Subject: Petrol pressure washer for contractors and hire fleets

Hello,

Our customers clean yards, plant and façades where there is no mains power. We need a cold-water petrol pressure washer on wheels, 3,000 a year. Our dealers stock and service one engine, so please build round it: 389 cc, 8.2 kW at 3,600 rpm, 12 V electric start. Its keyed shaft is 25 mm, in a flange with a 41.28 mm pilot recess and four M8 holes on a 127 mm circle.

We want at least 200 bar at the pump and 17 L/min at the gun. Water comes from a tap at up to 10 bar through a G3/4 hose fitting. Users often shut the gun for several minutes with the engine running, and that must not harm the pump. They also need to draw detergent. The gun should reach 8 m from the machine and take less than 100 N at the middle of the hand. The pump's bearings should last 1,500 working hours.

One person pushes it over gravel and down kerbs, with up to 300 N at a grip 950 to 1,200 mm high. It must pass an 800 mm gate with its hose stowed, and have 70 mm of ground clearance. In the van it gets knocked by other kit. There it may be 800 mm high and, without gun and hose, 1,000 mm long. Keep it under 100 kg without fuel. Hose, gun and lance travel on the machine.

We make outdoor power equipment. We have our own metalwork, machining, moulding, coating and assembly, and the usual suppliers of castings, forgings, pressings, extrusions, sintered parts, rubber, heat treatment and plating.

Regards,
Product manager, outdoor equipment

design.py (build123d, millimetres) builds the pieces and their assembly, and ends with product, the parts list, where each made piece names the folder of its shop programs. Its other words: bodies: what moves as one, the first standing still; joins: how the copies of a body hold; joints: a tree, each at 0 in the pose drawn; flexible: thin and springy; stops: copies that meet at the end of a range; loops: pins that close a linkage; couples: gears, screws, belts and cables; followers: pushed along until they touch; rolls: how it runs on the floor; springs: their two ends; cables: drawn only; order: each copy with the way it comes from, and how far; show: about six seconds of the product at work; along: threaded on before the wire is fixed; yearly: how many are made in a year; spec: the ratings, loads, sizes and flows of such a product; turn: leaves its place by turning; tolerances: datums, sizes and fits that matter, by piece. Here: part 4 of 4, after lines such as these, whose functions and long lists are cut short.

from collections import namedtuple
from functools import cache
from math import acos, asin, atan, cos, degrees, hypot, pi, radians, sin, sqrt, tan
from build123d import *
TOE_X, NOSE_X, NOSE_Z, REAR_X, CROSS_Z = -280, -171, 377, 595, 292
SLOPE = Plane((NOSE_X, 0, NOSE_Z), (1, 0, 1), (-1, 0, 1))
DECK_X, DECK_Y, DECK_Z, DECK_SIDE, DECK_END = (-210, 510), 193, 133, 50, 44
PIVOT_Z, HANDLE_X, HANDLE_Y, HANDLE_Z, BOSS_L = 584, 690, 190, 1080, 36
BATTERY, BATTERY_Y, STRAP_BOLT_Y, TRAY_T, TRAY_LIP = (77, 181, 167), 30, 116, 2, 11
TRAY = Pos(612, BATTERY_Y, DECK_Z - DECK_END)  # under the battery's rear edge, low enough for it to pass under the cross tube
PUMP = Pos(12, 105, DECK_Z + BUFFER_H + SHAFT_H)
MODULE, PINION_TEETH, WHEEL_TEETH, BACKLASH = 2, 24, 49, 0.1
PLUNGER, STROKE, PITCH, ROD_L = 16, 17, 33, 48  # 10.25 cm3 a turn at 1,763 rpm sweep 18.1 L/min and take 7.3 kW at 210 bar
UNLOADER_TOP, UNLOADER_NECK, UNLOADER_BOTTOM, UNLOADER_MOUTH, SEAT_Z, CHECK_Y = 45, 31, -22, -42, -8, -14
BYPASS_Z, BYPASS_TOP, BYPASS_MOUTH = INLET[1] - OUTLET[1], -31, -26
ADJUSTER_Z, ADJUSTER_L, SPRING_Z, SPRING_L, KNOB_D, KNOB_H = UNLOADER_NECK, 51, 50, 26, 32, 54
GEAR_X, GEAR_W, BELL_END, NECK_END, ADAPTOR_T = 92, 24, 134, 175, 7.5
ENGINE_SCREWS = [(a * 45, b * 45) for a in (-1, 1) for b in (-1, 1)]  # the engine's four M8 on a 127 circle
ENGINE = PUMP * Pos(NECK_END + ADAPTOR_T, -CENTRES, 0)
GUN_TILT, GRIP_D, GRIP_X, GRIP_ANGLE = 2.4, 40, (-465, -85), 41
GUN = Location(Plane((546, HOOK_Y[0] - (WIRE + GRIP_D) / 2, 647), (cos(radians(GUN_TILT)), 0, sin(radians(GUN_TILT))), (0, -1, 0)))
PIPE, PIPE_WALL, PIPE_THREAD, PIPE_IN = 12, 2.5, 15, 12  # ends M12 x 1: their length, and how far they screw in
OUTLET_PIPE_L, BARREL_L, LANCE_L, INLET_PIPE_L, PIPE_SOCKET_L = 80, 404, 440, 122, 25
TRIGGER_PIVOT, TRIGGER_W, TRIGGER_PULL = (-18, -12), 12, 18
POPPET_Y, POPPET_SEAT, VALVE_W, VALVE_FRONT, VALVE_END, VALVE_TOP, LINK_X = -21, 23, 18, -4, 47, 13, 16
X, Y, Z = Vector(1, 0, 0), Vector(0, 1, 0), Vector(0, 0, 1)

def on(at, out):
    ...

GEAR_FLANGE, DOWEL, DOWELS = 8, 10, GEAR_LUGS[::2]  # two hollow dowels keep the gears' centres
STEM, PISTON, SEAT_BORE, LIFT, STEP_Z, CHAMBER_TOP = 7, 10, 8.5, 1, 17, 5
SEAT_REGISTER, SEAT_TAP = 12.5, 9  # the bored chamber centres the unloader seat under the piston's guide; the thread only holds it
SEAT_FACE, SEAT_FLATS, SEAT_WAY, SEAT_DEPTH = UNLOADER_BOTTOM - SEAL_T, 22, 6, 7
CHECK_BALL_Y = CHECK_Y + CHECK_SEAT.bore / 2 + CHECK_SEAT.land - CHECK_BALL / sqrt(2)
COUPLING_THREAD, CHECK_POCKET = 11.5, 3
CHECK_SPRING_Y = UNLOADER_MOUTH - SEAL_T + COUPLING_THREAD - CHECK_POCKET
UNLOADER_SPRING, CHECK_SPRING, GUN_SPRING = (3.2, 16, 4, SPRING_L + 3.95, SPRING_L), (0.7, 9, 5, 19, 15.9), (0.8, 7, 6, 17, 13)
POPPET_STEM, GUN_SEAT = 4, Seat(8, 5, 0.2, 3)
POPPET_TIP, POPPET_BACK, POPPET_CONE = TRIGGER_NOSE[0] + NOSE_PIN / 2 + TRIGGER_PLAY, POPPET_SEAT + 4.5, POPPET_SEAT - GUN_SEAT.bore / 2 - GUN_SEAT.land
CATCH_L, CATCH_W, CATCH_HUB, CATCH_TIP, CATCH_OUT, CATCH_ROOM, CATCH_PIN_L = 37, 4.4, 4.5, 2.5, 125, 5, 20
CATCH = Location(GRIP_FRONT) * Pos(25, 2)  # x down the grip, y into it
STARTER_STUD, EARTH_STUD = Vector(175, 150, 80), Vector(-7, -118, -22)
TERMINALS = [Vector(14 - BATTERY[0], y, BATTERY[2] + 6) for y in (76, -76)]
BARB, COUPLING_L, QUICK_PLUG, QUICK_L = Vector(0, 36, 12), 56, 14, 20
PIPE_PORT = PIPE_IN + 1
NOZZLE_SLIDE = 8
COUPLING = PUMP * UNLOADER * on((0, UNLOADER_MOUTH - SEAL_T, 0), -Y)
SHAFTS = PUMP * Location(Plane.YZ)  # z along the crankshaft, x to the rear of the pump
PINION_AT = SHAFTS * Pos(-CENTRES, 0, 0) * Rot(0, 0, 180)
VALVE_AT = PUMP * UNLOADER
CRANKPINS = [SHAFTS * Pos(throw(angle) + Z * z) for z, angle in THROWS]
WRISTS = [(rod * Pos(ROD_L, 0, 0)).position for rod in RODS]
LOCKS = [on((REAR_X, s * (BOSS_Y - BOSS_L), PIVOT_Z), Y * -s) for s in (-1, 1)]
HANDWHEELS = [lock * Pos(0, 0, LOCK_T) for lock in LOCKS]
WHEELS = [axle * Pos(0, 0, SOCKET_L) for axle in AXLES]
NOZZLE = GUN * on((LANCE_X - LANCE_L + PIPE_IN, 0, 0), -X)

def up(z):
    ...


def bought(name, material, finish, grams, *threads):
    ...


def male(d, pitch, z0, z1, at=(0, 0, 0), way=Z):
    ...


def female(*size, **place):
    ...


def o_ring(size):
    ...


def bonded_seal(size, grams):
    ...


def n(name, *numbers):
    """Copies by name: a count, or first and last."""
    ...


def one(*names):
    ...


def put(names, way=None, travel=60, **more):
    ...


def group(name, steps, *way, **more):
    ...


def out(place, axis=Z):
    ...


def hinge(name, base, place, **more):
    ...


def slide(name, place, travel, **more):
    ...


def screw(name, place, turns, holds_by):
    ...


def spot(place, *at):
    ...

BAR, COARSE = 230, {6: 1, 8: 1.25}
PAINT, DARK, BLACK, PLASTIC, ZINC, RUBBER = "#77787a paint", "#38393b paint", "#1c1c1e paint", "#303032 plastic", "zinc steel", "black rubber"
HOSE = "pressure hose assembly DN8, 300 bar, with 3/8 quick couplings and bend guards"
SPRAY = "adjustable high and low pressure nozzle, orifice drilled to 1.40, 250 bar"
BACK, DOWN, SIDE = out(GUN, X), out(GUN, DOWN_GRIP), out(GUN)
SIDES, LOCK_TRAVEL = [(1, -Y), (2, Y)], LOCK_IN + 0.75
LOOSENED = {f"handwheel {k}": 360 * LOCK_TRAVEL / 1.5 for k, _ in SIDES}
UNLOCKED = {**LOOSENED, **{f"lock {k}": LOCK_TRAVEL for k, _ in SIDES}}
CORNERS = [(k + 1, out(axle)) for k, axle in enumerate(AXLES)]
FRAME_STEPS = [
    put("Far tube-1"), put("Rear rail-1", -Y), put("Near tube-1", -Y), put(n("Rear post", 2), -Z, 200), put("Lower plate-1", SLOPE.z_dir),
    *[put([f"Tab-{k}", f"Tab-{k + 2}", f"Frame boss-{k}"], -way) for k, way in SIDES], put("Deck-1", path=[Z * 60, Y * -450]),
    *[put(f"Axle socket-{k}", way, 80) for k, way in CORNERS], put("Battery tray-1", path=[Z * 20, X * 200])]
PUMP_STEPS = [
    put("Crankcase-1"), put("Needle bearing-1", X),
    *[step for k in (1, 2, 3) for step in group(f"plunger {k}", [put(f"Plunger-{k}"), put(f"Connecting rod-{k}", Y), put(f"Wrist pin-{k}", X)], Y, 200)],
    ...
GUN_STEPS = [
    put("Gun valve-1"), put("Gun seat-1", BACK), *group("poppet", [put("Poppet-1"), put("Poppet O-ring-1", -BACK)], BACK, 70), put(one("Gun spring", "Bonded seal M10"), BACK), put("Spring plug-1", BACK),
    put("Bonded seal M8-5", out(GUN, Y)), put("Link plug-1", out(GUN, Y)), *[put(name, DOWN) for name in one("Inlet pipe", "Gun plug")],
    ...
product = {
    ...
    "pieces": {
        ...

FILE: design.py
        "Pinion seal": bought("rotary shaft seal 38 x 62 x 7, type A, nbr", "rubber NBR", RUBBER, 27), "Crank seal": bought("rotary shaft seal 30 x 47 x 7, type A, nbr", "rubber NBR", RUBBER, 17),
        "Plunger oil seal": bought("plunger oil seal 16 x 26 x 7, nbr", "rubber NBR", RUBBER, 6), "Water seal": bought("plunger packing 16 x 24 x 5, fabric and nbr u-cup, 400 bar", "rubber NBR", RUBBER, 1.5),
        "Back-up ring": bought("back-up ring 16 x 24 x 1.5, PTFE", "PTFE", "white plastic", 0.8), "Gear O-ring": bought("O-ring 143 x 2, nbr, laid in its groove", "rubber NBR", RUBBER, 1.8),

        "Side O-ring": o_ring("61.5x2.5"), "Inlet O-ring": o_ring("20.5x1.5"), "Eye O-ring": o_ring("21x2"), "Cover O-ring": o_ring("51.5x2.5"), "Ring O-ring": o_ring("27x1.8"), "Cap O-ring": o_ring("15x2.4"), "Seat O-ring": o_ring("9x1.8"),
        "Stem O-ring": o_ring("4.5x1.5"), "Piston O-ring": o_ring("7.5x1.5"), "Poppet O-ring": o_ring("2.3x1"),  # 90 Shore A where they hold pump pressure
        **{f"Bonded seal {size}": bonded_seal(size, grams) for size, grams in [("M8", 0.6), ("M10", 1), ("M12", 1.4), ("M14", 1.8), ("M16", 2), ("M18", 2.6)]},
        "Sight glass": bought("oil sight glass M27 x 1.5 with its seal", "polyamide, clear", "#c8c8c8 plastic", 12, male(27, 1.5, 0, -8)),
        "Breather": bought("breather plug M16 x 1.5", "PA6", "black plastic", 6, male(16, 1.5, 0, -10)), "Plug": bought("hexagon plug M16 x 1.5, brass", "brass", "brass", 32, male(16, 1.5, 0, -10)),
        "Thermal valve": bought("thermal relief valve M16 x 1.5, opens at 60 C", "brass", "brass", 60, male(16, 1.5, 0, -10)),
        "Link plug": bought("screw plug DIN908 M8x1, stainless, hexagon socket 4", "stainless steel", "stainless steel", 5, male(8, 1, 0, -8)),
        "Spring plug": bought("screw plug DIN908 M10x1, stainless, hexagon socket 5", "stainless steel", "stainless steel", 7, male(10, 1, 0, -8)),
        "Check valve": bought("pump check valve cartridge 19 x 17 with its O-ring, 300 bar", "stainless steel", "stainless steel", 14),
        "Priming valve": bought("priming needle valve M12 x 1, 300 bar", "brass", "brass", 110, male(12, 1, 0, -13.5)), "Check ball": bought("stainless steel ball 9, AISI 440C", "stainless steel", "stainless steel", 3),

        "Outlet coupling": bought("3/8 quick coupling with detergent injector, M16 x 1.5, 280 bar", "brass", "brass", 170, male(16, 1.5, 0, -COUPLING_THREAD)),
        "Inlet swivel": bought("inlet swivel G3/4 with filter washer, M18 x 1.5", "brass", "brass", 110, male(18, 1.5, 0, -12), female(26.44, 1.814, 16, 28)),
        "Pipe socket": bought("hexagon socket M12 x 1, 300 bar", "brass", "brass", 27, female(PIPE, 1, 0, PIPE_SOCKET_L)),
        "Gun plug": bought("3/8 quick plug, M12 x 1, 300 bar", "stainless steel", "stainless steel", 40, female(PIPE, 1, 0, PIPE_PORT)),
        "Lance coupling": bought("hand screw coupling M22 x 1.5 with plastic grip, 300 bar", "brass", "black plastic", 85, female(PIPE, 1, 0, PIPE_PORT), female(22, 1.5, 22, 36)),
        "Lance nipple": bought("lance nipple M22 x 1.5, 300 bar", "brass", "chrome", 65, male(22, 1.5, -14, 0), female(PIPE, 1, 20 - PIPE_PORT, 20)),
        "Nozzle holder": bought(SPRAY, "stainless steel", "stainless steel", 110, female(PIPE, 1, 0, PIPE_PORT)), "Nozzle sleeve": bought(SPRAY, "PA6", PLASTIC, 45),
        "Hose": {**bought(HOSE, "rubber with wire braid", RUBBER, 2750), "flexible": True}, "Hose plug": bought(HOSE, "stainless steel", "stainless steel", 55),
        "Hose socket": bought(HOSE, "stainless steel", "stainless steel", 120), **{name: bought(HOSE, "rubber", "#9a9a9a plastic", 25) for name in ("Plug guard", "Socket guard")},
    },
    "bodies": {
        "frame": one("Deck"),  # with gun and hose, which in use are lifted off their hook, and with the drive, which gives on its rubber feet
        "engine": one("Engine shaft", "Engine key", "Pinion", "Core plug", "Bearing 6008 inner", "Bearing 61908 inner", "Pinion circlip"),
        "crank": one("Crankshaft", "Crank key", "Gear wheel", "Clamp ring", "Gear bolt", "Bearing 6305 inner", "Crank circlip"),
        **{f"rod {k}": [f"Connecting rod-{k}", f"Rod cap-{k}", *n("Rod screw", 2 * k - 1, 2 * k), *n("Rod dowel", 2 * k - 1, 2 * k)] for k in (1, 2, 3)},
        **{f"plunger {k}": [f"Plunger-{k}", f"Wrist pin-{k}"] for k in (1, 2, 3)},
        **{f"wheel {k}": [f"Rim-{k}", f"Tyre-{k}"] for k, _ in CORNERS},
        **{f"handwheel {k}": [f"Handwheel-{k}"] for k, _ in SIDES}, "handle": one("Handle") + n("Handle boss", 2), "knob": one("Adjuster", "Setting shim", "Pressure knob", "Knob screw"),
        **{f"lock {k}": [f"Lock ring-{k}", *n("Lock pin", 2 * k - 1, 2 * k)] for k, _ in SIDES},
        "bypass": one("Unloader piston", "Bypass cone", "Stem O-ring", "Piston O-ring", "Spring seat"), "check": one("Check ball"),
        "trigger": one("Trigger", "Nose pin"), "catch": one("Safety catch"), "poppet": one("Poppet", "Poppet O-ring"), "nozzle": one("Nozzle sleeve"),
    },

    "joins": [
        # MIG welds; cradle and peg are resistance welded to the hook
        *[[f"{piece}-{k}", tube, "weld"] for k, tube in ((1, "Near tube-1"), (2, "Far tube-1")) for piece in ("Rear post", "Frame boss", "Tab")],
        *[[piece, tube, "weld"] for piece in one("Deck", "Rear rail", "Lower plate") for tube in one("Near tube", "Far tube")],
        ["Near tube-1", "Far tube-1", "weld"], ["Tab-3", "Near tube-1", "weld"], ["Tab-4", "Far tube-1", "weld"], *[["Battery tray-1", piece, "weld"] for piece in one("Deck") + n("Rear post", 2)],
        *[[socket, "Deck-1", "weld"] for socket in n("Axle socket", 4)], *[[boss, "Handle-1", "weld"] for boss in n("Handle boss", 2)],
        *[[wire, "Hose hook-1", "weld"] for wire in one("Gun cradle", "Gun peg") + n("Hook collar", 2)],
        *[[pin, f"Lock ring-{k}", "press"] for k, _ in SIDES for pin in n("Lock pin", 2 * k - 1, 2 * k)],
        *[[f"Axle pin-{k}", f"{piece}-{k}", "press"] for k, _ in CORNERS for piece in ("Stub axle", "Axle socket")],
        *[[grommet, "Faceplate-1", "snap"] for grommet in n("Grommet", 2)],
        ["Battery-1", "Battery tray-1", "rests"],  # it is also strapped down
        *[[piece, "Pinion-1", "press"] for piece in one("Core plug", "Bearing 6008 inner", "Bearing 61908 inner")],
        *[[piece, "Gear case-1", "press"] for piece in one("Bearing 6008 outer", "Bearing 61908 outer", "Pinion seal")],
        *[[piece, "Crankcase-1", "press"] for piece in one("Bearing 6305 outer", "Needle bearing") + n("Plunger oil seal", 3)],
        ["Bearing 6305 inner-1", "Crankshaft-1", "press"], ["Crank seal-1", "Gear cover-1", "press"], *[[f"Wrist pin-{k}", f"Plunger-{k}", "press"] for k in (1, 2, 3)],
        *[[*one(*pair), "press"] for pair in [("Check seat", "Unloader housing"), ("Gun seat", "Gun valve"), ("Nose pin", "Trigger")]],
        *[[half, "Barrel-1", "clamp"] for half in n("Grip half", 2)],
        ["Plug guard-1", "Hose plug-1", "press"], ["Socket guard-1", "Hose socket-1", "press"], *[[end, "Hose-1", "crimp"] for end in one("Hose plug", "Hose socket")],
        ["Hose plug-1", "Outlet coupling-1", "snap"], ["Hose socket-1", "Gun plug-1", "snap"],  # a sliding sleeve frees their locking balls
        # anaerobic compound seals the pipes' threads, and locks the threads that turn or shake
        *[[*one(*pair), "glue"] for pair in [("Gun plug", "Inlet pipe"), ("Inlet pipe", "Gun valve"), ("Gun valve", "Outlet pipe"), ("Outlet pipe", "Pipe socket"), ("Pipe socket", "Barrel"), ("Barrel", "Lance coupling"),
                                             ("Lance nipple", "Lance"), ("Lance", "Nozzle holder"), ("Bypass cone", "Unloader piston"), ("Gear bolt", "Crankshaft")]],
        *[[bolt, f"Connecting rod-{k}", "glue"] for k in (1, 2, 3) for bolt in n("Rod screw", 2 * k - 1, 2 * k)], *[[nut, "Hose hook-1", "glue"] for nut in n("Hook nut", 2)],
    ],
    "joints": [
        hinge("engine", "frame", PINION_AT * up(NECK_END)), hinge("crank", "frame", SHAFTS),
        *[hinge(f"rod {k + 1}", "crank", pin) for k, pin in enumerate(CRANKPINS)],
        *[slide(f"plunger {k + 1}", on(at, -Y), [ROD_L + at.Y - PUMP.position.Y + s * STROKE / 2 for s in (-1, 1)]) for k, at in enumerate(WRISTS)],
        *[hinge(f"wheel {k + 1}", "frame", on(wheel.position, Y)) for k, wheel in enumerate(WHEELS)],
        *[screw(f"handwheel {k}", place, [0, 4200], [f"Handwheel-{k}", f"Frame boss-{k}"]) for k, place in enumerate(HANDWHEELS, 1)],
        hinge("handle", "frame", on((REAR_X, 0, PIVOT_Z), -Y), range=[0, 90], after=UNLOCKED, holds_by=one("Lock pin", "Frame boss")),
        *[slide(f"lock {k}", place, [0, LOCK_TRAVEL], on="handle", after=LOOSENED, holds_by=[f"Handwheel-{k}", f"Lock ring-{k}"]) for k, place in enumerate(LOCKS, 1)],
        screw("knob", VALVE_AT * on((0, 0, ADJUSTER_Z), -Z), [-3300, 0], one("Adjuster", "Unloader housing")),
        slide("bypass", VALVE_AT, [0, LIFT], holds_by="load"), slide("check", VALVE_AT * on((0, CHECK_BALL_Y, 0), -Y), [0, 2.5], holds_by="load"),
        hinge("trigger", "frame", GUN * Pos(*TRIGGER_PIVOT), range=[0, TRIGGER_PULL], holds_by="hand"), slide("poppet", GUN * on((0, POPPET_Y, 0), X), [0, 2.3]),
        hinge("catch", "frame", GUN * CATCH * Rot(180, 0, 0), range=[0, CATCH_OUT], holds_by=one("Catch washer", "Safety catch")),
        {**slide("nozzle", NOZZLE, {"slide": [0, NOZZLE_SLIDE], "turn": [0, 180]}), "type": "turn-slide"},
    ],
    "stops": [{"joint": "handle", "at": 0, "between": one("Handle", "Rear rail")}, {"joint": "knob", "at": 0, "between": one("Adjuster", "Unloader housing")},
              *[{"joint": "bypass", "at": at, "between": one("Bypass cone", stop)} for at, stop in ((0, "Unloader seat"), (LIFT, "Unloader housing"))],
              {"joint": "poppet", "at": 0, "between": one("Poppet", "Gun seat")}, {"joint": "check", "at": 0, "between": one("Check ball", "Check seat")},
              *[{"joint": "catch", "at": at, "between": one("Safety catch", "Far shell")} for at in (0, CATCH_OUT)],
              *[{"joint": "trigger", "at": at, "between": one("Trigger", "Near shell")} for at in (0, TRIGGER_PULL)]],
    "loops": [{"between": [f"rod {k + 1}", f"plunger {k + 1}"], "at": at, "axis": X} for k, at in enumerate(WRISTS)],
    "couples": [{"follows": "crank", "drive": "engine", "ratio": -PINION_TEETH / WHEEL_TEETH, "between": one("Gear wheel", "Pinion")}],
    "followers": [{"joint": "poppet", "between": one("Poppet", "Nose pin"), "toward": -1}],
    "rolls": {"along": [1, 0, 0], "wheels": [[f"wheel {k}", f"Tyre-{k}"] for k, _ in CORNERS]},
    "springs": [
        {"copy": "Unloader spring-1", "from": ["bypass", spot(VALVE_AT, 0, 0, SPRING_Z)], "to": ["knob", spot(VALVE_AT, 0, 0, SPRING_Z + SPRING_L)]},
        {"copy": "Check spring-1", "from": ["frame", spot(VALVE_AT, 0, CHECK_SPRING_Y, 0)], "to": ["check", spot(VALVE_AT, 0, CHECK_SPRING_Y + CHECK_SPRING[4], 0)]},
        {"copy": "Gun spring-1", "from": ["poppet", spot(GUN, POPPET_BACK, POPPET_Y, 0)], "to": ["frame", spot(GUN, POPPET_BACK + GUN_SPRING[4], POPPET_Y, 0)]}],
    "cables": [
        {"d": 7, "finish": "red rubber", "through": [["frame", spot(TRAY, TERMINALS[0]), Z], ["frame", (480, 215, 350), -X], ["frame", spot(ENGINE, STARTER_STUD), -X]]},
        {"d": 6, "finish": "#505560 rubber", "through": [["frame", spot(TRAY, TERMINALS[1]), Z], ["frame", (490, -110, 300), (-1, -1, -1)], ["frame", (310, -165, 212), -X], ["frame", (175, -120, 245), (-0.3, 1, 0.3)], ["frame", spot(ENGINE, EARTH_STUD), X]]},
        {"d": 7, "finish": "clear", "through": [["frame", spot(COUPLING, BARB), Z], ["frame", (0, -112, 396), X], ["frame", (92, -116, 318), -Z], ["frame", (20, -122, 222), -X], ["frame", (-22, -108, 232), Z],
                                                ["frame", (40, -104, 252), X], ["frame", (120, -100, DECK_Z + 4), X]]}],  # detergent hose
    "order": [
        *FRAME_STEPS, put("Faceplate-1", SLOPE.z_dir), put(n("Faceplate bolt", 2), SLOPE.z_dir), put(n("Faceplate bolt", 3, 4) + n("Grommet", 2), Z),
        put(n("Faceplate nut", 2), -SLOPE.z_dir), put(n("Faceplate nut", 3, 4), -Z),
        *[put([f"Foot plate-{k}", f"Foot rubber-{k}", f"Foot plate-{k + 5}"], Z) for k in range(1, 6)], put(n("Foot nut", 5), -Z),
        *group("drive", [put(one("Engine block", "Silencer", "Rocker cover", "Air cleaner", "Fan housing", "Fuel tank", "Engine shaft")), put("Engine key-1", -Y),
                         *group("pump", PUMP_STEPS, -X, 80), *[put(f"Engine bolt-{k + 1}", path=[X * -26, out(PINION_AT, X) * 5 * x]) for k, (x, _) in enumerate(ENGINE_SCREWS)]], path=[Z * 26, Y * -650]),
        *[put([f"Foot nut-{k}" for k in nuts], path=[Z * 22, way * 500]) for nuts, way in (((6, 7, 9), -Y), ((8, 10), Y))],
        *[step for k, way in CORNERS for step in (put(f"Stub axle-{k}", way, 90), put(f"Axle pin-{k}", Z), put([f"{part}-{k}" for part in ("Wheel bearings", "Rim", "Tyre")], way, 100),
                                                  put(f"Wheel washer-{k}", way), put(f"Wheel nut-{k}", way))],
        *[put(name, path=[Z * (TRAY_LIP + 1), X * 200]) for name in one("Battery", "Battery strap")], put(n("Strap bolt", 2), Z), put(n("Strap nut", 2), -Z),
        *group("handle", [put("Handle-1"), put(n("Handle boss", 2), -X)], Z, 150),
        *[step for k, way in SIDES for step in (*group(f"lock {k}", [put(f"Lock ring-{k}"), put(n("Lock pin", 2 * k - 1, 2 * k), way)], -way, 70), put(f"Handwheel-{k}", -way, 70))],
        *group("hook", [put("Hose hook-1"), put("Gun cradle-1", Z, 100), put("Gun peg-1", X), put(n("Hook collar", 2), Y)], -Y), put(n("Hook nut", 2), Y),
        *group("gun", GUN_STEPS, BACK, 1150),
        put(one("Hose plug", "Plug guard"), -Y), put(one("Hose socket", "Socket guard"), DOWN), put("Hose-1", in_place="wound"),  # the hose comes with its ends on and is coiled onto the hook
    ],
    "show": [{"move": {"roll": 300}, "seconds": 1}, {"move": {"trigger": TRIGGER_PULL, "check": 2, "engine": -360 * WHEEL_TEETH / PINION_TEETH}, "seconds": 1, "steady": True},
             {"move": {"nozzle.turn": 180, "engine": -720 * WHEEL_TEETH / PINION_TEETH}, "seconds": 1, "steady": True}, {"move": {"trigger": 0, "check": 0, "bypass": LIFT, **UNLOCKED}, "seconds": 1},
             {"move": {"catch": CATCH_OUT, "handle": 90}, "seconds": 0.8}, {"move": {"handle": 0}, "seconds": 0.8}, {"move": {"roll": 0, "catch": 0, **dict.fromkeys(UNLOCKED, 0)}, "seconds": 1}],
    "tolerances": {
        **{name: {"features": [{"at": (x, y, GEAR_X + side * DOWEL / 4), "d": DOWEL, "size": "H7", "position": 0.025} for x, y in DOWELS]} for name, side in (("Gear case", 1), ("Gear cover", -1))},
        "Unloader housing": {"datums": [(SEAT_FLATS / 2, 0, UNLOADER_BOTTOM), (SEAT_REGISTER / 2, 0, SEAT_Z)], "features": [{"at": (0, 0, STEP_Z - 5), "d": STEM, "size": "H7", "position": 0.03}]}},
    "spec": {
        "size": [None, None, 1095], "grams": 91000, "mates": [["Inlet swivel-1", "G3/4"]],
        "work": [{"drive": "trigger", "by": "hand", "out": "poppet", "travel": 1.5, "newtons": round(BAR / 10 * pi * (GUN_SEAT.bore + GUN_SEAT.land) ** 2 / 4)}],
        "loads": [*[{"in": name, "bar": BAR} for name in one("Manifold", "Unloader housing", "Gun valve", "Lance")], {"on": "Handle-1", "newtons": 300, "way": -X, "at": (HANDLE_X, 0, HANDLE_Z)}],
        "flows": [{"of": "water", "bar": BAR, "in": spot(VALVE_AT, 0, BYPASS_MOUTH - 8, BYPASS_Z), "out": spot(GUN, GRIP_X[0] - 16, 0, 0),
                   "open": {"trigger": TRIGGER_PULL, "check": 2}, "shut": {"trigger": 0, "check": 2}, "bore": 3},
                  {"of": "water", "bar": BAR, "in": spot(GUN, GRIP_X[0] - 30, 0, 0), "out": spot(NOZZLE, 0, 0, 80), "bore": 5}]},
}
